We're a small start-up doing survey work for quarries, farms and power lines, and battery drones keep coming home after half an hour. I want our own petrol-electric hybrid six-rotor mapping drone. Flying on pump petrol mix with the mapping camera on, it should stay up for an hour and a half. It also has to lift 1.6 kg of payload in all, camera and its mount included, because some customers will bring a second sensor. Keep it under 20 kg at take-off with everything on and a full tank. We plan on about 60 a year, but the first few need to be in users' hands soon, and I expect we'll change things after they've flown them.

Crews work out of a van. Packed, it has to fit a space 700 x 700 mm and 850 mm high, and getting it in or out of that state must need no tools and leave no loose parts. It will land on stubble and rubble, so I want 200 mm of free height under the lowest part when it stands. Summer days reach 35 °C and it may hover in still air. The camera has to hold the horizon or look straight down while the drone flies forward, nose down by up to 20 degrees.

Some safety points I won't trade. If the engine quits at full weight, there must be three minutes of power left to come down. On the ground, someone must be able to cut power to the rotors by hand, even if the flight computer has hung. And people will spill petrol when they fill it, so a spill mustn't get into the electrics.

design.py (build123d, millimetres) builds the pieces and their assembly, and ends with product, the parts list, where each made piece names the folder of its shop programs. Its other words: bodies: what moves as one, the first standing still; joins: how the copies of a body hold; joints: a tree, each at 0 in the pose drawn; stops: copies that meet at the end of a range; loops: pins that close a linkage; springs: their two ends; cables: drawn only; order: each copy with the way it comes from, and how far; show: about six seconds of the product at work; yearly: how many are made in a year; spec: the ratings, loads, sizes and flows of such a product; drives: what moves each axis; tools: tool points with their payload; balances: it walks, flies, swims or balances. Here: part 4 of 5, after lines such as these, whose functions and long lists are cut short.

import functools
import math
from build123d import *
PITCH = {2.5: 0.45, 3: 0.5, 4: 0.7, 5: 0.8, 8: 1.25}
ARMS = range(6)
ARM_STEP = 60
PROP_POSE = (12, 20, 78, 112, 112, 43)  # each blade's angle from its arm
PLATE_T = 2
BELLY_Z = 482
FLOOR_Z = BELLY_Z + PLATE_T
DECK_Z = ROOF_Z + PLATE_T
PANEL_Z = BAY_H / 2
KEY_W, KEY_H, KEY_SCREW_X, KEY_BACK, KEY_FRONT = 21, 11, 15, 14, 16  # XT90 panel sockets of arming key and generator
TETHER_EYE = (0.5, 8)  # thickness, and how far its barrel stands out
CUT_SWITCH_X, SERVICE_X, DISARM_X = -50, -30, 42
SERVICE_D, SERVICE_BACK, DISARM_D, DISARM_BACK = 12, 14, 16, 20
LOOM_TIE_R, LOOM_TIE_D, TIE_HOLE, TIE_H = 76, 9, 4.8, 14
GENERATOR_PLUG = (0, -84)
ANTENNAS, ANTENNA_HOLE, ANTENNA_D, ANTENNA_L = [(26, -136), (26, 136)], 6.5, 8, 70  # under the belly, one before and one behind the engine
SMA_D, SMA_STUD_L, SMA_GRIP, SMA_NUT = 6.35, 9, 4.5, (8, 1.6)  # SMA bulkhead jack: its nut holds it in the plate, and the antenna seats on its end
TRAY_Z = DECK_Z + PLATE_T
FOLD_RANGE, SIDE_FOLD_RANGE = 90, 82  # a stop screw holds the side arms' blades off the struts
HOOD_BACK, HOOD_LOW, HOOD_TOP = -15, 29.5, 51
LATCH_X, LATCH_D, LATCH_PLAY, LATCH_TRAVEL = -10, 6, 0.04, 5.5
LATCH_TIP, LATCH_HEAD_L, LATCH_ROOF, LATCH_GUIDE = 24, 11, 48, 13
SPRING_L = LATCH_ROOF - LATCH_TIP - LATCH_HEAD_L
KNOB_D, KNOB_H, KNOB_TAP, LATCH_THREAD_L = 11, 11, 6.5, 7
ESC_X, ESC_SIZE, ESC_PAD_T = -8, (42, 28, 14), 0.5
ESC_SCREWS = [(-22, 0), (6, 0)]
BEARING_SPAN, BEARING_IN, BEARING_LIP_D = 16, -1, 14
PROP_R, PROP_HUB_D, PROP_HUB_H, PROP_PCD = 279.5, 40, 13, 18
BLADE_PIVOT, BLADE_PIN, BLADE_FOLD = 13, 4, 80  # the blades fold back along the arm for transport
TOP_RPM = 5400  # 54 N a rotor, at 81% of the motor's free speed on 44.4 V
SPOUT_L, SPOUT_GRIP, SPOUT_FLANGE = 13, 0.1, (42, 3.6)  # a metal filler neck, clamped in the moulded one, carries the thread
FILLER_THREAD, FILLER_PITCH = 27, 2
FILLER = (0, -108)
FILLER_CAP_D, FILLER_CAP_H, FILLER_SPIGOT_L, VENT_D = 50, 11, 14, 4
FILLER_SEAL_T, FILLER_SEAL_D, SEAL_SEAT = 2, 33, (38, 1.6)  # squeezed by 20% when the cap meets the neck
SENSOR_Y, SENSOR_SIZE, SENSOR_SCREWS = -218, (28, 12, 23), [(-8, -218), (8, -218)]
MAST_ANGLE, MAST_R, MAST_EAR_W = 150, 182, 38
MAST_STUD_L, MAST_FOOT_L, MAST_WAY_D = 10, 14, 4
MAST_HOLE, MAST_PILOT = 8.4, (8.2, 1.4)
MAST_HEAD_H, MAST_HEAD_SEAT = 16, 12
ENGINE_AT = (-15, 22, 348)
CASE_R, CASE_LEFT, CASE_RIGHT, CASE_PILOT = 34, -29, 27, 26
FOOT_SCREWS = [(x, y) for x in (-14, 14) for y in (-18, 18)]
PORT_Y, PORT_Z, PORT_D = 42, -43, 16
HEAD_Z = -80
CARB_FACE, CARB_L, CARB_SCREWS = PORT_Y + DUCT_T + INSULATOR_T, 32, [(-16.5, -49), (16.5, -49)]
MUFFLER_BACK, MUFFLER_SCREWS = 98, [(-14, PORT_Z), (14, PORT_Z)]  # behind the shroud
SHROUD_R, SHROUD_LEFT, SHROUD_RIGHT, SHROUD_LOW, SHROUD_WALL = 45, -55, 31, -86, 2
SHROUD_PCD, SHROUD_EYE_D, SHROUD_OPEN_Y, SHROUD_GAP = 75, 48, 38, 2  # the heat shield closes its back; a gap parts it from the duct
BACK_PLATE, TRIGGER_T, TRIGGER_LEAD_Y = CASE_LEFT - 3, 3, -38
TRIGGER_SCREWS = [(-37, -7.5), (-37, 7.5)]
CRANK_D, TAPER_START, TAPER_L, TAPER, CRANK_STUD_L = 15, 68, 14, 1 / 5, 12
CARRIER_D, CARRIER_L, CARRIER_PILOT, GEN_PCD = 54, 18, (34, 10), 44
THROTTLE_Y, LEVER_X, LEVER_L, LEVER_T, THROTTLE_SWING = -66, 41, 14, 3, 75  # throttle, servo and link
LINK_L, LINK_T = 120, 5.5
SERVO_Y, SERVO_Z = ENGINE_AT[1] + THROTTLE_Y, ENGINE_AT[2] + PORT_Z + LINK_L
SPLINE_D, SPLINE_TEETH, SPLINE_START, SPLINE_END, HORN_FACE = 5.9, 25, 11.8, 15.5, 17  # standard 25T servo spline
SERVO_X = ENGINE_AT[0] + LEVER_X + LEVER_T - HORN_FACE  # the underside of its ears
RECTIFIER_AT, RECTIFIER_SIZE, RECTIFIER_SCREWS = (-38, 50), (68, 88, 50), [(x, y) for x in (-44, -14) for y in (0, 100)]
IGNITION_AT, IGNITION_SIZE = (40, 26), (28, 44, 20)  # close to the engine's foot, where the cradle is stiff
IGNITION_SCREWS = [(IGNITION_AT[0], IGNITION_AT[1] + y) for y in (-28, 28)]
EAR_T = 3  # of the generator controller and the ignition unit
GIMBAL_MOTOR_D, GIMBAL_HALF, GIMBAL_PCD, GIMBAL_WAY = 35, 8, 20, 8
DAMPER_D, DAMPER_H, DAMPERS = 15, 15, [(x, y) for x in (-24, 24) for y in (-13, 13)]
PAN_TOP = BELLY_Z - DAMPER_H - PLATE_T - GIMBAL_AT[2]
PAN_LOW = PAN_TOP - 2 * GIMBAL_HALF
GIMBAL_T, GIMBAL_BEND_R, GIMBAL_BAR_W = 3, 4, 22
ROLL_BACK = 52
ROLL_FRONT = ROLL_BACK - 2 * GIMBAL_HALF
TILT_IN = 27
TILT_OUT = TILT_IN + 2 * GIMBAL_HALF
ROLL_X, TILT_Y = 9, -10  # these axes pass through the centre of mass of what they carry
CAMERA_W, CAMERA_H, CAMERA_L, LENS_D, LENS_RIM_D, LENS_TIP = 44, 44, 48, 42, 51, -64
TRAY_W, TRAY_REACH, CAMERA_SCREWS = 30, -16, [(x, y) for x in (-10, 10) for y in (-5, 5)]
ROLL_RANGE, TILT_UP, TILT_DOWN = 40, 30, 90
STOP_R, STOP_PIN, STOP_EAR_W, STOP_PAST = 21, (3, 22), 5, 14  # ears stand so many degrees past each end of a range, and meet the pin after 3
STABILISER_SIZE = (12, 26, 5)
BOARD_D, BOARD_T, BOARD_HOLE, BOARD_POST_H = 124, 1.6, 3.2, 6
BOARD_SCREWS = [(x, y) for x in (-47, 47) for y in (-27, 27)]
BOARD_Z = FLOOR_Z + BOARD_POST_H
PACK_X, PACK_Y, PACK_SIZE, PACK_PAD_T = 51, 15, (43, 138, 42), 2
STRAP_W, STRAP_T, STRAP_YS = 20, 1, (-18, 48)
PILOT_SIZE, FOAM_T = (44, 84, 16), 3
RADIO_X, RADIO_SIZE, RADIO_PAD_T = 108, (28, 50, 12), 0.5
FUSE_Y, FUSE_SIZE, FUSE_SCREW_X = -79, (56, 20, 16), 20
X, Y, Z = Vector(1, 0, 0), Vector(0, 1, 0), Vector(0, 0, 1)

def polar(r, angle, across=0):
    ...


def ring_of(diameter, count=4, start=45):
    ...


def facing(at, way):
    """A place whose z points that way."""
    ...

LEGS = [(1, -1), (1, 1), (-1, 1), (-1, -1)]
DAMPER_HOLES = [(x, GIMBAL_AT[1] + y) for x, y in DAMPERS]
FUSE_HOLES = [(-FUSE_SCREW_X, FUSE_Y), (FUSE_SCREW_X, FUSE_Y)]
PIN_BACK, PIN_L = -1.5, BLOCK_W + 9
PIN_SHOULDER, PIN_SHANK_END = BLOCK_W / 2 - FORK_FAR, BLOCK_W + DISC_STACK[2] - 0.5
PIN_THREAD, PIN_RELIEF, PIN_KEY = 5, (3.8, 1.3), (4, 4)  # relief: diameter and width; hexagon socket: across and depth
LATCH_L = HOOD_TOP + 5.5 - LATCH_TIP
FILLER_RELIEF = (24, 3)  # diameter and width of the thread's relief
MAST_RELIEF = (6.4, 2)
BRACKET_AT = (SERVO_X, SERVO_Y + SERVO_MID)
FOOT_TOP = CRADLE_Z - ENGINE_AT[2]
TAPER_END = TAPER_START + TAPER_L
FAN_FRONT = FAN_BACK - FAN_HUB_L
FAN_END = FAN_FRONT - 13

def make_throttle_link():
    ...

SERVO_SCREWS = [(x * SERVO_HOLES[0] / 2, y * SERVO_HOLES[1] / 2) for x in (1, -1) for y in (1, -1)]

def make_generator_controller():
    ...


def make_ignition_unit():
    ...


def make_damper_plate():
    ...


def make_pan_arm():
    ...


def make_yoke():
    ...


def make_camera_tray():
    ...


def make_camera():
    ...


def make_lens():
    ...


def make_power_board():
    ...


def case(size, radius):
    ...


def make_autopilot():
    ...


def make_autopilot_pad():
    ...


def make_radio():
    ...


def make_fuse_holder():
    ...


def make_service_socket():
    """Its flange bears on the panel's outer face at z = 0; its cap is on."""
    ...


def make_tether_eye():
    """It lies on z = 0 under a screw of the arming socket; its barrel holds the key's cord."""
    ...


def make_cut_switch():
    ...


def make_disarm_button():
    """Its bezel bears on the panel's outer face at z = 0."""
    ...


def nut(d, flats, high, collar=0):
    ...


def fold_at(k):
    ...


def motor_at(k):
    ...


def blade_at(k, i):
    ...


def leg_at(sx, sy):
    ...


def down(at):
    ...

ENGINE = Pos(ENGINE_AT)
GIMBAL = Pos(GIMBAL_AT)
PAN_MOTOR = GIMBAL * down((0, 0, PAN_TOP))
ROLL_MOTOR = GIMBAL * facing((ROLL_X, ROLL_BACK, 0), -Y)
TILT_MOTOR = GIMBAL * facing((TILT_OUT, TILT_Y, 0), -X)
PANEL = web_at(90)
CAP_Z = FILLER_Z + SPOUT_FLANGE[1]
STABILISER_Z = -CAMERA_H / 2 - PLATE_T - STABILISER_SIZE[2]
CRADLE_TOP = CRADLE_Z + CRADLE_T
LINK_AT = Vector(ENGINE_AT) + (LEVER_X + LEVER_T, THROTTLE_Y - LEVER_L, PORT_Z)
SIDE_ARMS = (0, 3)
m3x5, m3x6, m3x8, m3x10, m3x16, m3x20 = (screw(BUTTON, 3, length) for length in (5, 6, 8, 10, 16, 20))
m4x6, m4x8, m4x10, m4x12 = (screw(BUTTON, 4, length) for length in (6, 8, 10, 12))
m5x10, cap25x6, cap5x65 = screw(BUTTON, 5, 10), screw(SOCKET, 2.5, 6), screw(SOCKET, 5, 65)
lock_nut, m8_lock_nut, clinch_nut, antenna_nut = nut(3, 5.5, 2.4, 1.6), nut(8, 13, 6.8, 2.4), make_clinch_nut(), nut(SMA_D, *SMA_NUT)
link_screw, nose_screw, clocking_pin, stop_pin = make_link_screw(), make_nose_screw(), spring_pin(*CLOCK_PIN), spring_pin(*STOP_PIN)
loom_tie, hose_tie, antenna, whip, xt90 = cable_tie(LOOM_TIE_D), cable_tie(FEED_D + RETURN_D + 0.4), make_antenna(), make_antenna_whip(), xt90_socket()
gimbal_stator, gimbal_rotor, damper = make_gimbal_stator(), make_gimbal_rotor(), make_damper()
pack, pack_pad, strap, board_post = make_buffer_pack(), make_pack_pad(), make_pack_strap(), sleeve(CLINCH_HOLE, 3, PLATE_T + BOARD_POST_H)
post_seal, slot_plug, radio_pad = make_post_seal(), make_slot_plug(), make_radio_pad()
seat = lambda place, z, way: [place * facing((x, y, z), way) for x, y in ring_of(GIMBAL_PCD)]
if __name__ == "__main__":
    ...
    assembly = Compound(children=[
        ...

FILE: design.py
        *[facing((SERVO_X + 3, BRACKET_AT[1] + y, SERVO_Z + z), X) * m3x10 for y, z in SERVO_SCREWS],  # Servo screw
        *[facing((SERVO_X - PLATE_T, BRACKET_AT[1] + y, SERVO_Z + z), -X) * lock_nut for y, z in SERVO_SCREWS],  # Servo nut
        Plane(origin=LINK_AT + (0.25, 0, 0), x_dir=Z, z_dir=X).location * make_throttle_link(),  # Throttle link-1
        *[facing(LINK_AT + (0, 0, z), X) * link_screw for z in (0, LINK_L)],  # Link screw
        Pos(*RECTIFIER_AT, CRADLE_TOP) * make_generator_controller(),  # Generator controller-1
        *[Pos(x, y, CRADLE_TOP + EAR_T) * m3x6 for x, y in RECTIFIER_SCREWS],  # Generator controller screw
        Pos(*IGNITION_AT, CRADLE_TOP) * make_ignition_unit(),  # Ignition unit-1
        *[Pos(x, y, CRADLE_TOP + EAR_T) * m3x6 for x, y in IGNITION_SCREWS],  # Ignition unit screw
        Pos(*GENERATOR_PLUG, FLOOR_Z) * Rot(180, 0, 0) * xt90,  # Generator socket-1
        *[down((GENERATOR_PLUG[0] + x, GENERATOR_PLUG[1], BELLY_Z)) * m3x6 for x in (-KEY_SCREW_X, KEY_SCREW_X)],  # Generator socket screw
        *[Pos(x, y, BELLY_Z - DAMPER_H) * damper for x, y in DAMPER_HOLES],  # Gimbal damper
        *[Pos(x, y, FLOOR_Z) * m4x6 for x, y in DAMPER_HOLES],  # Upper damper screw
        *[down((x, y, BELLY_Z - DAMPER_H - PLATE_T)) * m4x6 for x, y in DAMPER_HOLES],  # Lower damper screw
        GIMBAL * Pos(0, 0, PAN_TOP) * make_damper_plate(),  # Damper plate-1
        *[place * gimbal_stator for place in (PAN_MOTOR, TILT_MOTOR)],  # Gimbal motor stator
        ROLL_MOTOR * gimbal_stator,  # Roll motor stator-1
        *[place * gimbal_rotor for place in (PAN_MOTOR, TILT_MOTOR)],  # Gimbal motor rotor
        ROLL_MOTOR * gimbal_rotor,  # Roll motor rotor-1
        *[place * cap25x6 for motor, t in ((PAN_MOTOR, PLATE_T), (ROLL_MOTOR, GIMBAL_T), (TILT_MOTOR, GIMBAL_T)) for place in seat(motor, -t, -Z)],  # Gimbal stator screw
        *[place * cap25x6 for motor, t in ((PAN_MOTOR, GIMBAL_T), (ROLL_MOTOR, GIMBAL_T), (TILT_MOTOR, PLATE_T)) for place in seat(motor, 2 * GIMBAL_HALF + t, Z)],  # Gimbal rotor screw
        GIMBAL * Plane(origin=(0, ROLL_BACK + GIMBAL_T, PAN_LOW), x_dir=Y, z_dir=-Z).location * make_pan_arm(),  # Pan arm-1
        GIMBAL * Plane(origin=(TILT_OUT + GIMBAL_T, ROLL_FRONT, 0), x_dir=X, z_dir=-Y).location * make_yoke(),  # Yoke-1
        GIMBAL * Pos(TILT_IN, TILT_Y, -CAMERA_H / 2 - PLATE_T) * make_camera_tray(),  # Camera tray-1
        GIMBAL * make_camera(),  # Camera-1
        GIMBAL * facing((0, LENS_TIP + 9, 0), -Y) * make_lens(),  # Camera lens-1
        *[GIMBAL * down((x, TILT_Y + y, -CAMERA_H / 2 - PLATE_T)) * m3x6 for x, y in CAMERA_SCREWS],  # Camera screw
        GIMBAL * Pos(0, TILT_Y, STABILISER_Z) * case(STABILISER_SIZE, 2),  # Gimbal controller-1
        GIMBAL * facing((ROLL_X - STOP_R, ROLL_BACK + GIMBAL_T, 0), Y) * stop_pin,  # Gimbal stop pin-1
        GIMBAL * facing((TILT_OUT + GIMBAL_T, TILT_Y, STOP_R), X) * stop_pin,  # Gimbal stop pin-2
        Pos(0, 0, BOARD_Z) * make_power_board(),  # Power board-1
        *[Pos(x, y, BELLY_Z) * board_post for x, y in BOARD_SCREWS],  # Board post
        *[Pos(x, y, BOARD_Z + BOARD_T) * m3x6 for x, y in BOARD_SCREWS],  # Board screw
        *[Pos(sx * PACK_X, PACK_Y, TRAY_Z) * pack_pad for sx in (-1, 1)],  # Pack pad
        *[Pos(sx * PACK_X, PACK_Y, TRAY_Z + PACK_PAD_T) * pack for sx in (-1, 1)],  # Buffer pack
        *[Pos(sx * PACK_X, y, TRAY_Z) * strap for sx in (-1, 1) for y in STRAP_YS],  # Pack strap
        Pos(0, FUSE_Y, TRAY_Z) * make_fuse_holder(),  # Pack fuse-1
        *[down((x, y, DECK_Z)) * m3x6 for x, y in FUSE_HOLES],  # Fuse screw
        Pos(0, 0, TRAY_Z) * make_autopilot_pad(),  # Autopilot pad-1
        Pos(0, 0, TRAY_Z + FOAM_T) * make_autopilot(),  # Autopilot-1
        *[Pos(sx * RADIO_X, 0, DECK_Z) * radio_pad for sx in (1, -1)],  # Radio pad
        Pos(-RADIO_X, 0, DECK_Z + RADIO_PAD_T) * case(RADIO_SIZE, 2),  # Stop receiver-1
        Pos(RADIO_X, 0, DECK_Z + RADIO_PAD_T) * make_radio(),  # Radio-1
        *[Pos(x, y, FLOOR_Z) * antenna for x, y in ANTENNAS],  # Antenna jack
        *[down((x, y, BELLY_Z)) * antenna_nut for x, y in ANTENNAS],  # Antenna nut
        *[Pos(x, y, FLOOR_Z - SMA_STUD_L + SMA_GRIP) * whip for x, y in ANTENNAS],  # Antenna
        PANEL * Pos(0, PANEL_Z, 0) * xt90,  # Arming socket-1
        PANEL * Pos(KEY_SCREW_X, PANEL_Z, PLATE_T) * make_tether_eye(),  # Tether eye-1
        *[PANEL * Pos(x, PANEL_Z, PLATE_T + lift) * m3x6 for x, lift in ((-KEY_SCREW_X, 0), (KEY_SCREW_X, TETHER_EYE[0]))],  # Arming socket screw
        PANEL * Pos(CUT_SWITCH_X, PANEL_Z, PLATE_T) * make_cut_switch(),  # Ignition cut switch-1
        PANEL * Pos(DISARM_X, PANEL_Z, PLATE_T) * make_disarm_button(),  # Disarm button-1
        PANEL * Pos(CUT_SWITCH_X, PANEL_Z, PLATE_T) * nut(6, 8, 1.6),  # Switch nut-1
        PANEL * down((DISARM_X, PANEL_Z, 0)) * nut(DISARM_D, 19, 2.5),  # Button nut-1
        PANEL * Pos(SERVICE_X, PANEL_Z, PLATE_T) * make_service_socket(),  # Service socket-1
        PANEL * down((SERVICE_X, PANEL_Z, 0)) * nut(SERVICE_D, 14, 2),  # Service socket nut-1
    ])


# ---------------------------------------------------------------- Product

ALUMINIUM, BENT, BLACK = "aluminium 6061-T6", "aluminium 5052-H32", "#1f2124 anodised aluminium"
GUNMETAL, RED, BLACK_PLASTIC = "#55595e anodised aluminium", "#c0281e anodised aluminium", "#202224 plastic"


def made(material, finish, *names, **more):
    return {name: {"folder": name.lower().replace(" ", "_"), "material": material, "finish": finish, **more} for name in names}


def standard(size, *names):
    return {name: {"bought": size, "finish": "blackened steel"} for name in names}


def unit(what, material, finish, grams, *threads, **more):
    return {"bought": what, "material": material, "finish": finish, "grams": grams, **({"threads": list(threads)} if threads else {}), **more}


def thread(d, start, way, length, male=False, pitch=None):
    return {"male": male, "d": d, "pitch": pitch or PITCH[d], "from": list(start), "to": list(Vector(start) + way * length)}


def of(name, k=0, each=1):
    """The copies of a piece that belong to the k-th set."""
    return [f"{name}-{k * each + i + 1}" for i in range(each)]


def every(name, count):
    return of(name, 0, count)


def firsts(*names):
    return [f"{name}-1" for name in names]


def put(copies, way=None, travel=30, **more):
    return {"put": copies, **({"from": list(way), "travel": travel} if way else {}), **more}


def group(name, way, travel, *steps):
    return [{"group": name, "steps": list(steps)}, put([f"@{name}"], way, travel)]


def spot(place, *at):
    return list((place * Pos(*at)).position)


def outward(k):
    return Vector(*polar(1, ARM_STEP * k), 0)


def across(k):
    return Z.cross(outward(k))


ENGINE_NAME = "two-stroke petrol motor 32 cc, 2.6 kW, air-cooled, taper shaft"

MOTOR_NAME = "frameless outrunner motor 6807, 150 KV, 48 V 800 W"
GENERATOR_NAME = "frameless outrunner starter-generator 9017, 48 V 2.4 kW"
CARB_NAME = "diaphragm carburettor 16 mm with primer"
SERVO_NAME = "throttle servo 40 x 20 x 38, metal gears, 5 V, 0.4 N m"
GIMBAL_NAME = "gimbal motor 35 x 16, 12 V 5 W, 0.05 N m, with magnetic encoder, driver and slip ring"
CAMERA_NAME = "mapping camera 24 MP with 25 mm lens, 12 V 5 W"
FILTER_NAME = "foam air filter 59 x 52, rubber neck 26"
SWITCH_NAME = "ignition kill switch with lever, M6 bush, 3 A 48 V"
BUTTON_NAME = "emergency stop button 16 mm, latching, turn to release, two break contacts 1 A 60 V"
PROPELLER_NAME = "folding carbon propeller 22 x 7.2 inch, {}, aluminium hub with friction hinges"
XT90_THREADS = [thread(3, (x, 0, 0), -Z, 5) for x in (-KEY_SCREW_X, KEY_SCREW_X)]
SMA_PITCH = 0.706  # 1/4-36 UNS
STATOR_THREADS = [thread(2.5, (x, y, 0), Z, 5) for x, y in ring_of(GIMBAL_PCD)]
ROTOR_THREADS = [thread(2.5, (x, y, 2 * GIMBAL_HALF), -Z, 5) for x, y in ring_of(GIMBAL_PCD)]

pieces = {
    **made(ALUMINIUM, BLACK, "Lower plate", "Upper plate", "Pack tray", "Side web", "Front web", "Rear panel", "Hinge block", "Pod cover", "Motor base", "Propeller cap"),
    **made(ALUMINIUM, BLACK, "Strut", "Cradle", "Hanger", "Generator bell", "Damper plate"),
    **made("aluminium 7075-T6", BLACK, "Arm tube", "Mast"),
    **made(ALUMINIUM, BLACK, "Mast base", threads=[thread(8, (0, 0, -MAST_FOOT_L), Z, MAST_FOOT_L - MAST_PILOT[1] - MAST_RELIEF[1], True)]),
    **made(ALUMINIUM, BLACK, "Mast head", threads=[thread(8, (0, 0, MAST_HEAD_H + MAST_STUD_L), -Z, MAST_STUD_L - MAST_RELIEF[1], True)]),
    **made(ALUMINIUM, GUNMETAL, "Arm socket", "Leg socket", "Skid"),
    **made(ALUMINIUM, "#303337 anodised aluminium", "Motor bell"),
    **made(ALUMINIUM, "aluminium", "Motor pod", "Bearing spacer", "Stator carrier", "Exhaust spacer", "Tank sleeve", "Elbow sleeve", "Shroud sleeve", "Cooling fan"),
    **made(ALUMINIUM, RED, "Standoff", "Tank post"),
    **made(ALUMINIUM, RED, "Latch knob", threads=[thread(3, (0, 0, 0), Z, KNOB_TAP)]),
    **made(ALUMINIUM, BLACK, "Filler cap", threads=[thread(FILLER_THREAD, (0, 0, -FILLER_RELIEF[1]), -Z, FILLER_SPIGOT_L - FILLER_RELIEF[1], True, FILLER_PITCH)]),
    **made(ALUMINIUM, BLACK, "Filler neck", threads=[thread(FILLER_THREAD, (0, 0, SPOUT_FLANGE[1] - SEAL_SEAT[1]), -Z, SPOUT_L + SPOUT_FLANGE[1] - SEAL_SEAT[1], False, FILLER_PITCH)]),
    **made(BENT, BLACK, "Servo bracket", "Pan arm", "Yoke", "Camera tray", "Heat shield"),
    **made(BENT, "#5c6062 anodised aluminium", "Cylinder duct"),
    **made("stainless steel 303", "stainless steel", "Rotor spacer"),
    **made("stainless steel 420", "stainless steel", "Motor shaft"),
    **made("stainless steel 420", "stainless steel", "Pivot pin", threads=[thread(PIN_THREAD, (0, 0, PIN_L), -Z, PIN_L - PIN_SHANK_END - PIN_RELIEF[1], True)]),
    **made("stainless steel 420", "stainless steel", "Latch pin", threads=[thread(3, (0, 0, LATCH_L), -Z, LATCH_THREAD_L, True)]),
    **made("stainless steel 304", "stainless steel", "Latch spring"),
    **made("PA12", BLACK_PLASTIC, "Tee", "Nose", "Fan guard", "Intake elbow", "Throttle link"),
    **made("phenolic laminate", BLACK_PLASTIC, "Intake insulator"),
    **made("PA12", "#5c6062 plastic", "Shroud"),
    **made("rubber NBR", "black rubber", "Skid cap", "Skid cushion", "Filler seal", "Post seal"),
    **made("foam", "black rubber", "Tank pad", "Slot plug"),
    **made("ASA", "#2a2c30 plastic", "Canopy"),
    **made("HDPE", "#282d2c plastic", "Fuel tank"),
    **made("FR4", "green", "Power board"),
    # Screws in metal without a lock nut, and the latch knobs, go in with thread locker; the tank's four go in dry, for service. The engine's flanges have thin gaskets
    **standard("ISO7380 M3x5", "Servo bracket screw"),
    **standard("ISO7380 M3x6", "Stop screw", "Cover screw", "Speed controller screw", "Nose sensor screw", "Horn screw", "Camera screw", "Arming socket screw", "Generator socket screw"),
    **standard("ISO7380 M3x6", "Board screw", "Tray screw", "Fuse screw", "Generator controller screw", "Ignition unit screw"),
    **standard("ISO7380 M3x8", "Lower standoff screw", "Upper standoff screw", "Crank pickup screw"),
    **standard("ISO7380 M3x10", "Servo screw"),
    **standard("ISO7380 M3x16", "Tee screw"),
    **standard("ISO7380 M3x20", "Propeller screw"),
    **standard("ISO7380 M4x6", "Upper damper screw", "Lower damper screw"),
    **standard("ISO7380 M4x8", "Lower block screw", "Upper block screw", "Motor screw"),
    **standard("ISO7380 M4x10", "Leg screw", "Tank post screw"),
    **standard("ISO7380 M4x12", "Shroud screw"),
    **standard("ISO7380 M5x10", "Hanger screw", "Mount screw", "Engine screw"),
    **standard("ISO4762 M2.5x6", "Gimbal stator screw", "Gimbal rotor screw"),
    **standard("ISO4762 M3x8", "Leg pinch screw"),
    **standard("ISO4762 M3x10", "Socket pinch screw"),
    **standard("ISO4762 M4x45", "Stator screw"),
    **standard("ISO4762 M4x65", "Tank screw"),
    **standard("ISO4762 M4x70", "Carburettor screw"),
    **standard("ISO4762 M5x65", "Muffler screw"),
    **standard("ISO4026 M3x4", "Mast set screw"),
    **standard("TAPPING 2.9x9.5", "Nose screw"),
    **standard("ISO10511 M3", "Tee nut", "Servo nut"),
    **standard("ISO7040 M5", "Pivot nut"),
    **standard("ISO7040 M8", "Fan nut", "Generator nut", "Mast nut"),
    **standard("CLINCH M3", "Tray nut"),
    **standard("STANDOFF M3x8", "Board post"),
    **standard("ISO7089 M3", "Servo washer"),
    **standard("ISO7089 M4", "Carburettor washer"),
    **standard("ISO7089 M8", "Generator washer", "Fan washer", "Mast washer"),
    "Trigger magnet": unit("samarium-cobalt disc magnet 4 x 3, 250 C", "samarium-cobalt magnet", "nickel", 0.3),
    "Neck ring": {"bought": "ORING 32x2", "material": "rubber FKM"},
    "Pivot spring": unit("three nested disc springs DIN 2093 A 12.5 x 6.2 x 0.7", "spring steel", "blackened steel", 1.5),
    "Bearing outer ring": {"bought": "BEARING 688"},
    "Bearing inner ring": {"bought": "BEARING 688"},
    "Shaft circlip": unit("shaft circlip DIN 471 8 x 0.8, groove 7.6 x 0.9", "spring steel", "blackened steel", 0.24, flexible=True),
    "Pivot bush": unit("flanged composite bush 6 x 8 x 8, flange 12", "mild steel strip with sintered bronze and PTFE lining", "tin-plated steel", 1.8),
    **dict.fromkeys(("Socket clocking pin", "Pod clocking pin", "Block pin", "Mast pin"), unit("slotted spring pin ISO 8752 3 x 6, stainless", "stainless spring steel", "stainless steel", 0.2)),
    "Gimbal stop pin": unit("slotted spring pin ISO 8752 3 x 22, stainless", "stainless spring steel", "blackened steel", 0.7),
    "Block bush": unit("nylon cable bush with flared mouths for a 14 mm hole, bore 10, 11 long", "PA6", "black plastic", 1),
    "Loom bush": unit("rubber cable bush for a 14 mm hole, bore 10, 11 long", "rubber", "black rubber", 1.3),
    **dict.fromkeys(("Loom tie", "Hose tie"), unit("stand-off cable tie with arrowhead foot for a 4.8 mm hole", "PA6", "black plastic", 0.6)),
    "Pod bush": unit("rubber cable bush for a 14 mm hole, bore 10, 5 long", "rubber", "black rubber", 0.7),
    **dict.fromkeys(("Tray grommet", "Web grommet", "Hose grommet"), unit("slim NBR grommet, hole 20, bore 16, flange 23, 2 mm panel", "rubber NBR", "black rubber", 1.1, flexible=True)),
    **dict.fromkeys(("Lower grommet", "Upper grommet"), unit("slim rubber grommet, hole 12, bore 8, flange 15, 2 mm panel", "rubber", "black rubber", 0.6, flexible=True)),
    "Cradle bush": unit("rubber cable bush for a 12 mm hole, bore 8, 5 long", "rubber", "black rubber", 0.6),
    "Generator lead bush": unit("silicone cable bush for a 14 mm hole, bore 11, 3 long", "silicone", "black rubber", 0.5),
    "Phase bush": unit("rubber cable bush for a 10 mm hole, bore 7.5, 5 long", "rubber", "black rubber", 0.4),
    "Mast base bush": unit("rubber cable bush for a 4 mm hole, bore 2.6, 20 long", "rubber", "black rubber", 0.3),
    "Mast head bush": unit("rubber cable bush for a 4 mm hole, bore 2.6, 14 long", "rubber", "black rubber", 0.2),
    "Vent valve": unit("FKM duckbill and umbrella tank vent valve for a 4 mm hole, air in at 5 mbar, out at 10 mbar", "rubber FKM", "black rubber", 0.3),
    "Filter clip": unit("stepless ear clamp 33 x 6, stainless", "stainless steel", "blackened steel", 4),
    "Neck clip": unit("stepless ear clamp 42 x 6, stainless", "stainless steel", "blackened steel", 5),
    "Tank bush": unit("NBR fuel tank grommet with inner lip for a 16 mm hole and a 12 mm stem", "rubber NBR", "black rubber", 1.2),
    "Engine mount": unit("rubber anti-vibration half bush 20 x 13, 40 Shore A, neck 14 x 1.5, bore 10", "rubber NBR", "black rubber", 3.5),
    "Mount washer": unit("large or penny washer M5, 20 x 1.2, zinc steel", "steel", "zinc steel", 2.8),
    "Tank washer": unit("large or penny washer M4, 16 x 1.2, zinc steel", "steel", "zinc steel", 1.8),
    "Link screw": unit("shoulder screw 4 x 6, M3 x 4, 12.9", "alloy steel 12.9", "blackened steel", 1.6, thread(3, (0, 0, 0), -Z, 4, True)),
    "Motor stator": unit(MOTOR_NAME, "laminated silicon steel, copper windings", "copper", 125),
    "Motor magnet ring": unit(MOTOR_NAME, "steel ring with neodymium magnets", "nickel", 48),
    **{f"{hand} propeller": unit(PROPELLER_NAME.format(hand), "carbon fibre", "#1c1b1c plastic", 21) for hand in ("CCW", "CW")},
    **{f"{hand} propeller hub": unit(PROPELLER_NAME.format(hand), "aluminium", BLACK, 24) for hand in ("CCW", "CW")},
    "Speed controller": unit("brushless speed controller 12S 40 A, sensorless, with lamp output", "aluminium", "#3a3d42 paint", 32, *[thread(3, (x - ESC_X, y, 0), Z, 5) for x, y in ESC_SCREWS]),
    "Thermal pad": unit("insulating thermal pad 42 x 28 x 0.5", "silicone", "light blue plastic", 1.2),
    "Pod lamp": unit("self-adhesive LED navigation lamp 50 x 2, 12 V 0.5 W", "PC", "#4a1c1c plastic", 4),
    "Fuel pickup": unit("top-entry fuel pickup with filter and return, barbed 12 mm stem, two self-closing couplings", "acetal (POM)", "black plastic", 9),
    "Level sender": unit("capacitive fuel level sensor, 8 mm probe, barbed 12 mm stem, sealed plug, 5 V", "aluminium", BLACK, 18),
    "Nose sensor": unit("pilot's camera and range sensor module, 5 V 1 W, brass inserts", "ABS", "black plastic", 16, *[thread(3, (x, 0, 0), Z, 5) for x, _ in SENSOR_SCREWS]),
    "Satellite antenna": unit("GNSS receiver with compass, 46 mm, 5 V, brass insert M8", "ASA", BLACK_PLASTIC, 32, thread(8, (0, 0, 0), Z, MAST_STUD_L + 1)),
    "Engine": unit(
        ENGINE_NAME, "aluminium", "#46484b paint", 1300,
        *[thread(5, (x, y, FOOT_TOP), -Z, 12) for x, y in FOOT_SCREWS],
        *[thread(5, (x, PORT_Y, z), -Y, 12) for x, z in MUFFLER_SCREWS],
        *[thread(4, (x, -PORT_Y, z), Y, 12) for x, z in CARB_SCREWS],
        *[thread(4, (CASE_RIGHT, y, z), -X, 12) for y, z in ring_of(GEN_PCD)],
        *[thread(4, (SHROUD_LEFT + SHROUD_WALL, y, z), X, 9) for y, z in ring_of(SHROUD_PCD)],
        thread(10, (0, 0, HEAD_Z), Z, 14, False, 1),
        *[thread(3, (BACK_PLATE, y, z), X, 7) for y, z in TRIGGER_SCREWS],
    ),
    "Crankshaft": unit(ENGINE_NAME, "steel", "steel", 180, thread(8, (TAPER_END + CRANK_STUD_L, 0, 0), -X, CRANK_STUD_L + 1, True), thread(8, (FAN_END, 0, 0), X, FAN_FRONT + 0.5 - FAN_END, True)),
    "Generator stator": unit(GENERATOR_NAME, "laminated silicon steel, copper windings", "copper", 610),
    "Crank pickup": unit("Hall ignition sensor on its bracket, 5 V, 150 C", "PPS-GF40", "black plastic", 3),
    "Generator magnet ring": unit(GENERATOR_NAME, "steel ring with neodymium magnets N42SH, 150 C", "nickel", 205),
    "Carburettor": unit(CARB_NAME, "aluminium", "#46484b paint", 130),
    "Throttle": unit(CARB_NAME, "steel", "blackened steel", 14, thread(3, (LEVER_X + LEVER_T, -LEVER_L, 0), -X, LEVER_T)),
    "Air filter base": unit(FILTER_NAME, "rubber NBR", "black rubber", 24),
    "Air filter foam": unit(FILTER_NAME, "foam", "#e0241c plastic", 6),
    "Muffler": unit("muffler for 32 cc two-stroke, pressed steel", "steel", "#505254 paint", 240),
    "Spark plug": unit("spark plug CMR7H, M10 x 1", "steel", "nickel", 20, thread(10, (0, 0, 0), Z, 12, True, 1)),
    "Plug cap": unit("screened spark plug cap for CMR7H, 90 degrees", "silicone", "#8c8e90 paint", 18),
    "Servo case": unit(SERVO_NAME, "pa6, glass-filled", "black plastic", 37),
    "Servo output": unit(SERVO_NAME, "brass", "brass", 2, thread(3, (SPLINE_END, 0, 0), -X, 6)),
    "Servo horn": unit("servo arm with 25-tooth spline, 14 mm, tapped M3", "aluminium", "aluminium", 1.5, thread(3, (HORN_FACE, -LEVER_L, 0), -X, LEVER_T)),
    "Generator controller": unit("generator rectifier, starter and governor 48 V 2.4 kW, CAN, with 60 A output fuse", "aluminium", "#24262a paint", 420),
    "Ignition unit": unit("CDI ignition unit 5 V 3 W", "aluminium", "#24262a paint", 85),
    "Gimbal damper": unit("soft silicone damper 15 x 15 M4, 30 Shore A, two tapped holes 5 deep", "silicone", "black rubber", 6, thread(4, (0, 0, 0), Z, 5), thread(4, (0, 0, DAMPER_H), -Z, 5)),
    "Gimbal motor stator": unit(GIMBAL_NAME, "aluminium", BLACK, 28, *STATOR_THREADS),
    "Roll motor stator": unit(GIMBAL_NAME, "aluminium", "#8c1c18 anodised aluminium", 28, *STATOR_THREADS),
    "Gimbal motor rotor": unit(GIMBAL_NAME, "aluminium", BLACK, 22, *ROTOR_THREADS),
    "Roll motor rotor": unit(GIMBAL_NAME, "aluminium", BLACK, 22, *ROTOR_THREADS),
    "Camera": unit(CAMERA_NAME, "aluminium", "#2a2c30 paint", 230, *[thread(3, (x, TILT_Y + y, -CAMERA_H / 2), Z, 5) for x, y in CAMERA_SCREWS]),
    "Camera lens": unit(CAMERA_NAME, "glass", "clear", 15),
    "Gimbal controller": unit("three-axis gimbal controller with inertial sensor, 12 V 0.5 W, CAN", "aluminium", BLACK, 4),
    "Buffer pack": unit("lithium polymer battery pack 6S 22.2 V 4000 mAh 60C, with protection board and thermistor", "lithium polymer", "#2850a0 plastic", 590),
    "Pack fuse": unit("MIDI fuse 100 A 58 V in a sealed holder, brass inserts", "PA6", "black plastic", 35, *[thread(3, (x, 0, 0), Z, 5) for x, _ in FUSE_HOLES]),
    "Pack strap": unit("hook-and-loop strap 20 x 200", "fabric", "black fabric", 4),
    "Pack pad": unit("self-adhesive non-slip foam pad 43 x 138 x 2", "foam", "grey plastic", 2),
    "Autopilot": unit("autopilot with damped inertial sensors and barometer, 5 V 3 W", "ABS", "#d8681c plastic", 73),
    "Autopilot pad": unit("double-sided foam tape 44 x 84 x 3", "foam", "grey plastic", 2),
    "Radio": unit("telemetry and video radio 2.4 GHz, two video inputs, two antenna ports, 5 V 4 W", "aluminium", "aluminium", 38),
    "Antenna jack": unit("angled SMA bulkhead jack", "brass", "brass", 4, thread(SMA_D, (0, 0, -SMA_STUD_L), Z, SMA_STUD_L, True, SMA_PITCH)),
    "Antenna nut": unit("panel nut 1/4-36, 8 across flats", "brass", "brass", 0.3, thread(SMA_D, (0, 0, 0), Z, SMA_NUT[1], False, SMA_PITCH)),
    "Antenna": unit("sleeve dipole antenna 2.4 GHz, 70 mm, SMA", "ABS", "black plastic", 6, thread(SMA_D, (0, 0, 0), -Z, SMA_GRIP, False, SMA_PITCH)),
    "Radio pad": unit("double-sided thermal tape 28 x 50 x 0.5", "silicone", "light blue plastic", 1),
    "Stop receiver": unit("radio stop 868/915 MHz 10 mW with two-button hand-held sender; receiver -100 dBm, 5 V 0.2 W, solid-state break contact 60 V, open until power-off", "ABS", "black plastic", 20),
    "Rim seal": unit("self-adhesive closed-cell nitrile foam strip 3 x 1.5", "foam", "black rubber", 0.7),
    "Tether eye": unit("bent M3 crimp eye with 50 mm coated steel cord", "stainless steel", "stainless steel", 0.6),
    "Arming socket": unit("XT90 (2+2) anti-spark panel socket with loop key and two signal pins, 90 A, 120 A peak, brass inserts", "PA6", "#e8b418 plastic", 24, *XT90_THREADS),
    "Generator socket": unit("XT90 panel socket with its plug, 90 A, brass inserts", "PA6", "black plastic", 18, *XT90_THREADS),
    "Service socket": unit("circular panel socket M12 with cap, 17 pins, 2 A, for balance charging and data", "brass", "nickel", 11, thread(SERVICE_D, (0, 0, 0), -Z, 10, True, 1)),
    "Ignition cut switch": unit(SWITCH_NAME, "brass", "nickel", 4, thread(6, (0, 0, -PLATE_T), Z, 7, True, 0.75)),
    "Disarm button": unit(BUTTON_NAME, "PA6", "#c0281e plastic", 14, thread(DISARM_D, (0, 0, 0), -Z, 10, True, 1)),
    "Switch nut": unit("panel nut M6 x 0.75", "brass", "nickel", 0.4, thread(6, (0, 0, 0), Z, 1.6, False, 0.75)),
    "Button nut": unit("panel nut M16 x 1", "brass", "nickel", 2.3, thread(DISARM_D, (0, 0, 0), Z, 2.5, False, 1)),
    "Service socket nut": unit("panel nut M12 x 1", "brass", "nickel", 1, thread(SERVICE_D, (0, 0, 0), Z, 2, False, 1)),
}

ON_ARM = {"Arm socket": 1, "Pivot bush": 2, "Loom bush": 1, "Socket pinch screw": 1, "Latch spring": 1, "Arm tube": 1, "Motor pod": 1, "Pod bush": 1, "Phase bush": 1, "Pod cover": 1, "Cover screw": 3,
          "Thermal pad": 1, "Speed controller": 1, "Speed controller screw": 2, "Motor base": 1, "Motor screw": 4, "Motor stator": 1, "Bearing outer ring": 2, "Bearing spacer": 1,
          "Socket clocking pin": 1, "Pod clocking pin": 1, "Pod lamp": 1}
ON_ROTOR = {"Motor bell": 1, "Motor magnet ring": 1, "Motor shaft": 1, "Rotor spacer": 1, "Shaft circlip": 1, "Bearing inner ring": 2, "Propeller cap": 1, "Propeller screw": 2}
HANDS = ["CW" if k % 2 else "CCW" for k in ARMS]
HUBS = [f"{HANDS[k]} propeller hub-{k // 2 + 1}" for k in ARMS]
BLADES = [of(f"{HANDS[k]} propeller", k // 2, 2) for k in ARMS]
FOLDS = [SIDE_FOLD_RANGE if k in SIDE_ARMS else FOLD_RANGE for k in ARMS]


def stowed(k):
    """Both blades folded to one side, and that side turned toward the hinge."""
    return {f"blade {2 * k + 1}": BLADE_FOLD, f"blade {2 * k + 2}": -BLADE_FOLD, f"rotor {k + 1}": 90 - PROP_POSE[k]}


bodies = {"frame": ["Lower plate-1"]}
joins, joints, stops, springs, drives = [], [], [], [], []
for k in ARMS:
    n, fold, reach = k + 1, fold_at(k), FOLDS[k]
    bodies[f"arm {n}"] = [copy for name, each in ON_ARM.items() for copy in of(name, k, each)]
    bodies[f"latch {n}"] = [f"Latch pin-{n}", f"Latch knob-{n}"]
    bodies[f"rotor {n}"] = [copy for name, each in ON_ROTOR.items() for copy in of(name, k, each)] + [HUBS[k]]
    joins += [[f"{a}-{n}", f"{b}-{n}", how] for a, b, how in (
        ("Arm tube", "Arm socket", "clamp"), ("Arm tube", "Motor pod", "glue"), ("Socket clocking pin", "Arm socket", "press"), ("Pod clocking pin", "Motor pod", "press"),
        ("Block bush", "Hinge block", "press"), ("Slot plug", "Hinge block", "glue"), ("Loom bush", "Arm socket", "press"), ("Pod bush", "Motor pod", "press"), ("Phase bush", "Motor pod", "press"),
        ("Motor stator", "Motor base", "glue"), ("Motor magnet ring", "Motor bell", "glue"), ("Motor shaft", "Motor bell", "press"), ("Pod lamp", "Pod cover", "glue"))]
    joins += [[copy, f"{seat}-{n}", "press"] for name, seat in (("Pivot bush", "Arm socket"), ("Block pin", "Hinge block"), ("Bearing outer ring", "Motor base"), ("Bearing inner ring", "Motor shaft")) for copy in of(name, k, 2)]
    # The latch holds the raised arm; the disc springs' friction slows its fall and keeps it folded
    joints += [
        {"name": f"fold {n}", "type": "hinge", "on": "frame", "moves": f"arm {n}", "at": spot(fold, 0, 0, 0), "axis": list(across(k)), "range": [0, reach],
         "after": {**stowed(k), f"latch {n}": LATCH_TRAVEL}, "holds_by": [f"Latch pin-{n}", f"Hinge block-{n}"]},
        {"name": f"latch {n}", "type": "slide", "on": f"arm {n}", "moves": f"latch {n}", "at": spot(fold, LATCH_X, 0, HOOD_TOP), "axis": [0, 0, 1], "range": [0, LATCH_TRAVEL]},
        {"name": f"rotor {n}", "type": "hinge", "on": f"arm {n}", "moves": f"rotor {n}", "at": spot(motor_at(k), 0, 0, BEARING_SPAN / 2), "axis": [0, 0, 1]},
    ]
    stops += [
        {"joint": f"fold {n}", "at": 0, "between": [f"Arm socket-{n}", f"Hinge block-{n}"]},
        {"joint": f"fold {n}", "at": reach, "between": [f"Arm socket-{n}", f"Stop screw-{SIDE_ARMS.index(k) + 1}" if k in SIDE_ARMS else f"Hinge block-{n}"]},
        {"joint": f"latch {n}", "at": 0, "between": [f"Latch knob-{n}", f"Arm socket-{n}"]},
        {"joint": f"latch {n}", "at": LATCH_TRAVEL, "between": [f"Latch pin-{n}", f"Arm socket-{n}"]},
    ]
    for i, (blade, swing) in enumerate(zip(BLADES[k], (BLADE_FOLD, -BLADE_FOLD))):
        name = f"blade {2 * k + i + 1}"
        bodies[name] = [blade]
        joints.append({"name": name, "type": "hinge", "on": f"rotor {n}", "moves": name, "at": spot(blade_at(k, i), BLADE_PIVOT, 0, PROP_HUB_H / 2), "axis": [0, 0, 1],
                       "range": [-BLADE_FOLD, BLADE_FOLD], "holds_by": [blade, HUBS[k]]})
        stops.append({"joint": name, "at": swing, "between": [blade, HUBS[k]]})
    springs.append({"copy": f"Latch spring-{n}", "from": [f"latch {n}", spot(fold, LATCH_X, 0, LATCH_ROOF - SPRING_L)], "to": [f"arm {n}", spot(fold, LATCH_X, 0, LATCH_ROOF)]})
    drives.append({"joint": f"rotor {n}", "by": [f"Motor stator-{n}", f"Motor magnet ring-{n}"], "rated": 0.9, "peak": 1.6, "speed": TOP_RPM * 6})

bodies |= {
    "crank": firsts("Crankshaft", "Generator bell", "Generator magnet ring", "Generator washer", "Generator nut", "Cooling fan", "Trigger magnet", "Fan washer", "Fan nut"),
    "servo horn": ["Servo output-1", "Servo horn-1", "Horn screw-1", "Link screw-2"],
    "link": ["Throttle link-1"],
    "filler cap": firsts("Filler cap", "Filler seal", "Vent valve"),
    "throttle": ["Throttle-1", "Link screw-1"],
    "pan": ["Gimbal motor rotor-1", "Pan arm-1", "Roll motor stator-1", "Gimbal stop pin-1", *of("Gimbal rotor screw", 0, 4), *of("Gimbal stator screw", 1, 4)],
    "roll": ["Roll motor rotor-1", "Yoke-1", "Gimbal motor stator-2", "Gimbal stop pin-2", *of("Gimbal rotor screw", 1, 4), *of("Gimbal stator screw", 2, 4)],
    "tilt": ["Gimbal motor rotor-2", "Camera tray-1", "Camera-1", "Camera lens-1", "Gimbal controller-1", *of("Gimbal rotor screw", 2, 4), *every("Camera screw", 4)],
}
for i, (sx, _) in enumerate(LEGS, 1):
    skid_copy = "Skid-1" if sx > 0 else "Skid-2"
    joins += [[f"Strut-{i}", f"Leg socket-{i}", "clamp"], [f"Strut-{i}", f"Tee-{i}", "clamp"], [skid_copy, f"Tee-{i}", "clamp"], [f"Skid cushion-{i}", skid_copy, "press"], [f"Skid cap-{i}", skid_copy, "press"]]
joins += [[f"Pack strap-{i + 1}", held, "tie"] for i in range(4) for held in (f"Buffer pack-{i // 2 + 1}", "Pack tray-1")]  # hook and loop
joins += [[copy, "Pack tray-1", "glue"] for copy in every("Pack pad", 2)]
joins += [[copy, "Upper plate-1", "press"] for copy in every("Tray nut", 4)]
joins += [[copy, "Lower plate-1", "press"] for copy in every("Board post", 4)] + [[copy, "Lower plate-1", "snap"] for copy in every("Loom tie", 6) + every("Hose tie", 2)]
joins += [[copy, "Lower plate-1", "glue"] for copy in every("Side web", 4) + firsts("Front web", "Rear panel")]
joins += [[copy, "Cradle-1", "press"] for copy in every("Engine mount", 8) + every("Cradle bush", 2) + ["Generator lead bush-1"]]
joins += [[copy, "Fuel tank-1", "press"] for copy in every("Tank bush", 2)]
joins += [
    ["Fuel pickup-1", "Tank bush-1", "press"], ["Level sender-1", "Tank bush-2", "press"], ["Filler neck-1", "Fuel tank-1", "press"], ["Neck clip-1", "Fuel tank-1", "clamp"],
    ["Camera lens-1", "Camera-1", "glue"], ["Gimbal controller-1", "Camera tray-1", "glue"], ["Gimbal stop pin-1", "Pan arm-1", "press"], ["Gimbal stop pin-2", "Yoke-1", "press"],
    ["Mast pin-1", "Mast base-1", "press"], ["Mast-1", "Mast base-1", "glue"], ["Mast head-1", "Mast-1", "glue"],  # bonded in a jig, with the compass facing the nose
    ["Mast base bush-1", "Mast base-1", "press"], ["Mast head bush-1", "Mast head-1", "press"],
    ["Filler seal-1", "Filler cap-1", "press"], ["Vent valve-1", "Filler cap-1", "press"], ["Filter clip-1", "Air filter base-1", "clamp"],
    ["Generator magnet ring-1", "Generator bell-1", "glue"], ["Trigger magnet-1", "Cooling fan-1", "glue"], ["Air filter base-1", "Intake elbow-1", "press"], ["Plug cap-1", "Spark plug-1", "press"],
    ["Autopilot pad-1", "Pack tray-1", "glue"], ["Autopilot-1", "Autopilot pad-1", "glue"], ["Radio pad-1", "Upper plate-1", "glue"], ["Radio-1", "Radio pad-1", "glue"],
    ["Radio pad-2", "Upper plate-1", "glue"], ["Stop receiver-1", "Radio pad-2", "glue"], ["Rim seal-1", "Upper plate-1", "glue"],
]
joints += [
    {"name": "filler cap", "type": "screw", "on": "frame", "moves": "filler cap", "at": [*FILLER, CAP_Z], "axis": [0, 0, 1], "pitch": FILLER_PITCH, "range": [0, 360 * FILLER_SPIGOT_L / FILLER_PITCH], "comes_out": True},
    {"name": "crank", "type": "hinge", "on": "frame", "moves": "crank", "at": ENGINE_AT, "axis": [1, 0, 0]},
    {"name": "throttle servo", "type": "hinge", "on": "frame", "moves": "servo horn", "at": [SERVO_X + 10, SERVO_Y, SERVO_Z], "axis": [1, 0, 0], "range": [-THROTTLE_SWING / 2, THROTTLE_SWING / 2]},
    {"name": "link", "type": "hinge", "on": "servo horn", "moves": "link", "at": list(LINK_AT + (3, 0, LINK_L)), "axis": [1, 0, 0]},
    {"name": "throttle", "type": "hinge", "on": "frame", "moves": "throttle", "at": spot(ENGINE, 20, THROTTLE_Y, PORT_Z), "axis": [1, 0, 0]},
    {"name": "pan", "type": "hinge", "on": "frame", "moves": "pan", "at": spot(PAN_MOTOR, 0, 0, 5), "axis": [0, 0, 1], "range": [-150, 150]},
    {"name": "roll", "type": "hinge", "on": "pan", "moves": "roll", "at": spot(ROLL_MOTOR, 0, 0, 5), "axis": [0, 1, 0], "range": [-ROLL_RANGE, ROLL_RANGE]},
    {"name": "tilt", "type": "hinge", "on": "roll", "moves": "tilt", "at": spot(TILT_MOTOR, 0, 0, 5), "axis": [-1, 0, 0], "range": [-TILT_DOWN, TILT_UP]},
]
drives += [
    {"joint": "crank", "by": ["Engine-1", "Crankshaft-1"], "rated": 2.4, "peak": 2.8, "speed": 11000 * 6},
    {"joint": "throttle servo", "by": ["Servo case-1", "Servo output-1"], "rated": 0.13, "peak": 0.4, "speed": 315},
    *[{"joint": joint, "by": by, "rated": 0.05, "peak": 0.12, "speed": 180} for joint, by in (
        ("pan", ["Gimbal motor stator-1", "Gimbal motor rotor-1"]), ("roll", ["Roll motor stator-1", "Roll motor rotor-1"]), ("tilt", ["Gimbal motor stator-2", "Gimbal motor rotor-2"]))],
]


def arm_steps(k):
    n, out, side = k + 1, outward(k), across(k)
    one = lambda *names: [f"{name}-{n}" for name in names]
    bearing = lambda i: [of(ring, k, 2)[i] for ring in ("Bearing outer ring", "Bearing inner ring")]
    lifted = {copy: [0, 0, LATCH_TRAVEL] for copy in one("Latch pin", "Latch knob")}
    stop_screw = [put([f"Stop screw-{SIDE_ARMS.index(k) + 1}"], out, 25)] if k in SIDE_ARMS else []
    steps = group(
        f"arm {n}", Z, 80,
        put(one("Motor pod")), put(one("Phase bush"), Z, 15), put(one("Pod bush"), -out, 45), put(one("Arm tube"), -out, 45), put(one("Pod clocking pin"), -Z, 15),
        *group(
            f"motor {n}", Z, 20,
            put(one("Motor base")), put(bearing(1), -Z, 25), put(one("Motor stator"), Z, 20),
            *group(f"bell {n}", Z, 35, put(one("Motor bell")), put(one("Motor shaft"), Z, 35), put(one("Motor magnet ring"), -Z, 25), put(one("Rotor spacer"), -Z, 25)),
            # a tube backs the upper inner ring while the shaft goes in; the lower bearing is then pressed on both its rings at once
            put(one("Bearing spacer"), -Z, 25), put(bearing(0), -Z, 15), put(one("Shaft circlip"), -Z, 10),
        ),
        put(of("Motor screw", k, 4), -Z, 40),
        *group(f"cover {n}", -Z, 25, put(one("Pod cover")), put(one("Thermal pad"), Z, 10), put(one("Speed controller"), Z, 10), put(of("Speed controller screw", k, 2), -Z, 15),
               put(one("Pod lamp"), -Z, 10)),
        put(of("Cover screw", k, 3), -Z, 15),
        *group(
            f"socket {n}", -out, 45,
            put(one("Arm socket")), put(of("Pivot bush", k, 2)[:1], side, 20), put(of("Pivot bush", k, 2)[1:], -side, 20), put(one("Loom bush"), -out, 30),
            put(one("Latch spring"), -Z, 70), put(one("Latch pin"), -Z, 70), put(one("Latch knob"), Z, 15),
        ),
        put(one("Socket clocking pin"), Z, 15), put(one("Socket pinch screw"), -side, 30),
        {"group": f"block {n}", "steps": [put(one("Hinge block")), put(one("Block bush"), -out, 50), put(one("Slot plug"), Z, 15), put(of("Block pin", k, 2), -Z, 10), *stop_screw]},
        put([f"@block {n}"], -out, 30, aside=lifted),
        put(one("Pivot pin"), -side, 55), put(one("Pivot spring"), side, 15), put(one("Pivot nut"), side, 15),
    )
    return steps + [put(of("Lower block screw", k, 4), -Z, 15)]


def leg_steps(side):
    sx, legs = (1, -1)[side], [2 * side + 1, 2 * side + 2]
    along, lean = (leg_at(sx, 1) * Pos(0, 0, 1)).position - leg_at(sx, 1).position, (leg_at(sx, 1) * Pos(1, 0, 0)).position - leg_at(sx, 1).position
    ends = [(i, LEGS[i - 1][1] * Y) for i in legs]
    return [
        *group(
            f"skid {side + 1}", -along, 70,
            put([f"Skid-{side + 1}"]), *[put([f"{name}-{i}"], way, travel) for name, travel in (("Tee", 280), ("Skid cushion", 180), ("Skid cap", 60)) for i, way in ends],
            put(of("Strut", side, 2), along, 50), put(of("Tee screw", side, 4), lean, 30), put(of("Tee nut", side, 4), -lean, 15),
        ),
        put(of("Leg pinch screw", side, 2), -sx * Y, 15),
    ]


order = [
    put(["Lower plate-1"]), put(every("Board post", 4), -Z, 15), put(every("Lower grommet", 4) + ["Hose grommet-1"], Z, 15),
    put(every("Loom tie", 6) + every("Antenna jack", 2) + ["Generator socket-1"], Z, 25), put(every("Hose tie", 2) + every("Antenna nut", 2) + every("Generator socket screw", 2), -Z, 15),
    put(every("Antenna", 2), -Z, 15),
    put(every("Leg socket", 4), -Z, 20), put(every("Leg screw", 12), Z, 20),
    put(every("Hanger", 4), -Z, 20), put(every("Hanger screw", 4), Z, 20),
    put(every("Standoff", 8), Z, 20), put(every("Lower standoff screw", 8), -Z, 15),
    put(["Nose sensor-1"], Z, 20), put(every("Nose sensor screw", 2), -Z, 15),
    put(every("Gimbal damper", 4), -Z, 20), put(every("Upper damper screw", 4), Z, 15),
    put(["Nose-1"], Z, 40), put(every("Nose screw", 2), -Z, 15),
    *[step for k in ARMS for step in arm_steps(k)],
    put(every("Side web", 4), Z, 70),
    *group("front web", Z, 70, put(["Front web-1"]), put(["Web grommet-1"], Y, 15)),
    *group(
        "rear panel", Z, 70,
        put(["Rear panel-1"]), put(firsts("Arming socket", "Ignition cut switch"), -Y, 25), put(["Tether eye-1"], Y, 30), put(every("Arming socket screw", 2) + firsts("Switch nut", "Disarm button", "Service socket"), Y, 30),
        put(firsts("Button nut", "Service socket nut"), -Y, 25),
    ),
    *group(
        "deck", Z, 40,
        put(["Upper plate-1"]), put(every("Tray nut", 4), -Z, 10), put(every("Upper grommet", 3), Z, 15), put(every("Tank post", 4), Z, 20), put(every("Tank post screw", 4), -Z, 15),
        put(every("Radio pad", 2) + ["Rim seal-1"], Z, 10), put(firsts("Radio", "Stop receiver"), Z, 10),
    ),
    put(every("Upper block screw", 24) + every("Upper standoff screw", 8), Z, 15),
    put(["Power board-1"], Z, 50), put(every("Board screw", 4), Z, 45),
    *group(
        "tray", Z, 80,
        put(["Pack tray-1"]), put(every("Tray grommet", 4), Z, 15), put(["Pack fuse-1"], Z, 20), put(every("Fuse screw", 2), -Z, 15),
        put(["Autopilot pad-1"] + every("Pack pad", 2), Z, 10), put(["Autopilot-1"], Z, 10), put(every("Buffer pack", 2), Z, 20), put(every("Pack strap", 4), in_place="threaded"),
    ),
    put(every("Tray screw", 4), Z, 15),
    *leg_steps(0), *leg_steps(1),
    *group(
        "generator set", -Z, 100,
        put(["Engine-1", "Crankshaft-1"]), put(["Stator carrier-1"], X, 80), put(["Generator stator-1"], X, 60), put(every("Stator screw", 4), X, 60),
        *group("generator rotor", X, 65, put(["Generator bell-1"]), put(["Generator magnet ring-1"], -X, 35)),
        put(["Generator washer-1"], X, 20), put(["Generator nut-1"], X, 20), put(["Crank pickup-1"], -X, 30), put(every("Crank pickup screw", 2), -X, 15),
        *group("fan", -X, 30, put(["Cooling fan-1"]), put(["Trigger magnet-1"], X, 10)), put(["Fan washer-1"], -X, 20), put(["Fan nut-1"], -X, 20),
        put(["Shroud-1"], -X, 100), put(["Fan guard-1"], -X, 20), put(every("Shroud sleeve", 4), -X, 15), put(every("Shroud screw", 4), -X, 20),
        put(["Cylinder duct-1"], -Z, 65), put(["Intake insulator-1"], -Y, 15),
        put(["Carburettor-1", "Throttle-1"], -Y, 40), put(["Intake elbow-1"], -Y, 20), put(every("Elbow sleeve", 2), -Y, 30), put(every("Carburettor washer", 2), -Y, 20), put(every("Carburettor screw", 2), -Y, 80),
        *group("air filter", Z, 30, put(firsts("Air filter base", "Air filter foam")), put(["Filter clip-1"], -Z, 15)),
        put(["Exhaust spacer-1"], Y, 15), put(["Heat shield-1"], Y, 15), put(["Muffler-1"], Y, 30), put(every("Muffler screw", 2), Y, 75), put(["Spark plug-1"], -Z, 30), put(["Plug cap-1"], -Z, 40),
        *group("cradle", Z, 20, put(["Cradle-1"]), put(every("Cradle bush", 2) + ["Generator lead bush-1"], Z, 15)), put(every("Engine screw", 4), Z, 20), put(of("Engine mount", 0, 4), Z, 15), put(of("Engine mount", 1, 4), -Z, 15),
        put(["Servo bracket-1"], Z, 20), put(every("Servo bracket screw", 2), Z, 15), put(["Servo case-1", "Servo output-1"], X, 35),
        put(every("Servo washer", 4), X, 15), put(every("Servo screw", 4), X, 25), put(every("Servo nut", 4), -X, 10), put(["Servo horn-1"], X, 10), put(["Horn screw-1"], X, 12),
        put(["Throttle link-1"], Z, 140), put(every("Link screw", 2), X, 15),
        put(firsts("Generator controller", "Ignition unit"), Z, 20), put(every("Generator controller screw", 4) + every("Ignition unit screw", 2), Z, 15),
    ),
    put(of("Mount washer", 0, 2), -Z, 10), put(of("Mount washer", 1, 2), path=[[0, 0, -8], [0, 40, 0]]), put(every("Mount screw", 4), -Z, 15),
    *group(
        "gimbal", -Z, 30,
        put(["Damper plate-1"]), put(["Gimbal motor stator-1", "Gimbal motor rotor-1"], -Z, 20), put(of("Gimbal stator screw", 0, 4), Z, 15),
        put(["Pan arm-1"], -Z, 20), put(of("Gimbal rotor screw", 0, 4), -Z, 15),
        put(["Roll motor stator-1", "Roll motor rotor-1"], -Y, 20), put(of("Gimbal stator screw", 1, 4), Y, 15),
        put(["Yoke-1"], -Y, 20), put(of("Gimbal rotor screw", 1, 4), -Y, 15),
        put(["Gimbal motor stator-2", "Gimbal motor rotor-2"], -X, 20), put(of("Gimbal stator screw", 2, 4), X, 15),
        put(["Camera tray-1"], -X, 20), put(of("Gimbal rotor screw", 2, 4), -X, 15),
        put(["Gimbal stop pin-1"], Y, 25), put(["Gimbal stop pin-2"], X, 25),
        put(["Camera-1", "Camera lens-1"], -Y, 60), put(every("Camera screw", 4), -Z, 15), put(["Gimbal controller-1"], -Z, 10),
    ),
    put(every("Lower damper screw", 4), -Z, 12),
    *group("mast", Z, 20, put(["Mast base-1"]), put(["Mast pin-1"], Z, 10), put(["Mast-1"], Z, 30), put(["Mast set screw-1"], Vector(*polar(1, MAST_ANGLE), 0), 10),
           put(["Mast head-1"], Z, 20), put(["Mast base bush-1"], -Z, 25), put(["Mast head bush-1"], Z, 20), put(["Satellite antenna-1"], Z, 15)),
    put(["Mast washer-1"], -Z, 15), put(["Mast nut-1"], -Z, 15),
    put(every("Post seal", 4), Z, 15), put(["Canopy-1"], Z, 90), put(every("Tank pad", 4), Z, 10),
    *group(
        "tank", Z, 30,
        put(["Fuel tank-1"]), put(every("Tank bush", 2), Z, 15), put(firsts("Fuel pickup", "Level sender"), Z, 80), put(["Neck clip-1"], Z, 15),
        *group("neck", Z, 20, put(["Filler neck-1"]), put(["Neck ring-1"], -Z, 10)),
        *group("filler", Z, 20, put(["Filler cap-1"]), put(["Filler seal-1"], -Z, 20), put(["Vent valve-1"], Z, 15)),
    ),
    put(every("Tank sleeve", 4), Z, 60), put(every("Tank washer", 4), Z, 10), put(every("Tank screw", 4), Z, 70),
    *[put([HUBS[k], *BLADES[k]], Z, 20) for k in ARMS], put(every("Propeller cap", 6), Z, 10), put(every("Propeller screw", 12), Z, 25),
]


def cable(d, finish, *points, body="frame"):
    """points: place and heading, with the body in front where it isn't the cable's own."""
    return {"d": d, "finish": finish, "through": [[p[0] if len(p) == 3 else body, list(p[-2]), list(Vector(p[-1]).normalized())] for p in points]}


BOARD_TOP = BOARD_Z + BOARD_T
PACK_FRONT, PACK_BACK = PACK_Y - PACK_SIZE[1] / 2, PACK_Y + PACK_SIZE[1] / 2
PACK_LEAD_Z = TRAY_Z + 30
PILOT_TOP, PILOT_END = TRAY_Z + FOAM_T + PILOT_SIZE[2], PILOT_SIZE[1] / 2
PILOT_Z = PILOT_TOP - 3
RADIO_END, RADIO_Z = RADIO_SIZE[1] / 2, DECK_Z + RADIO_PAD_T + RADIO_SIZE[2] - 3
RECTIFIER_SIDE, RECTIFIER_FRONT = RECTIFIER_AT[0] + RECTIFIER_SIZE[0] / 2, RECTIFIER_AT[1] - RECTIFIER_SIZE[1] / 2
PANEL_MID, OVER_LOOMS = FLOOR_Z + PANEL_Z, 511
HOSE_Z = BELLY_Z - TIE_H
POWER, RETURN, SIGNAL, HOSE = "red rubber", "black rubber", "#303030 rubber", "#2a2c2a rubber"
MAIN_D, GENERATOR_D, BRANCH_D, PHASE_D = 5.5, 4.5, 3.4, 3  # silicone wire: 10, 12, 14 and 16 AWG
BOW_R, BOW_DEPTH, BOW_SIDES = 12, 35, (-1, -1, 1, 1, -1, 1)  # each loom lies in a U behind its block: 49 mm of slack, of which a fold draws 29


def three(d):
    """Where three leads lie in a bundle."""
    return ring_of(1.16 * d, 3, 0)
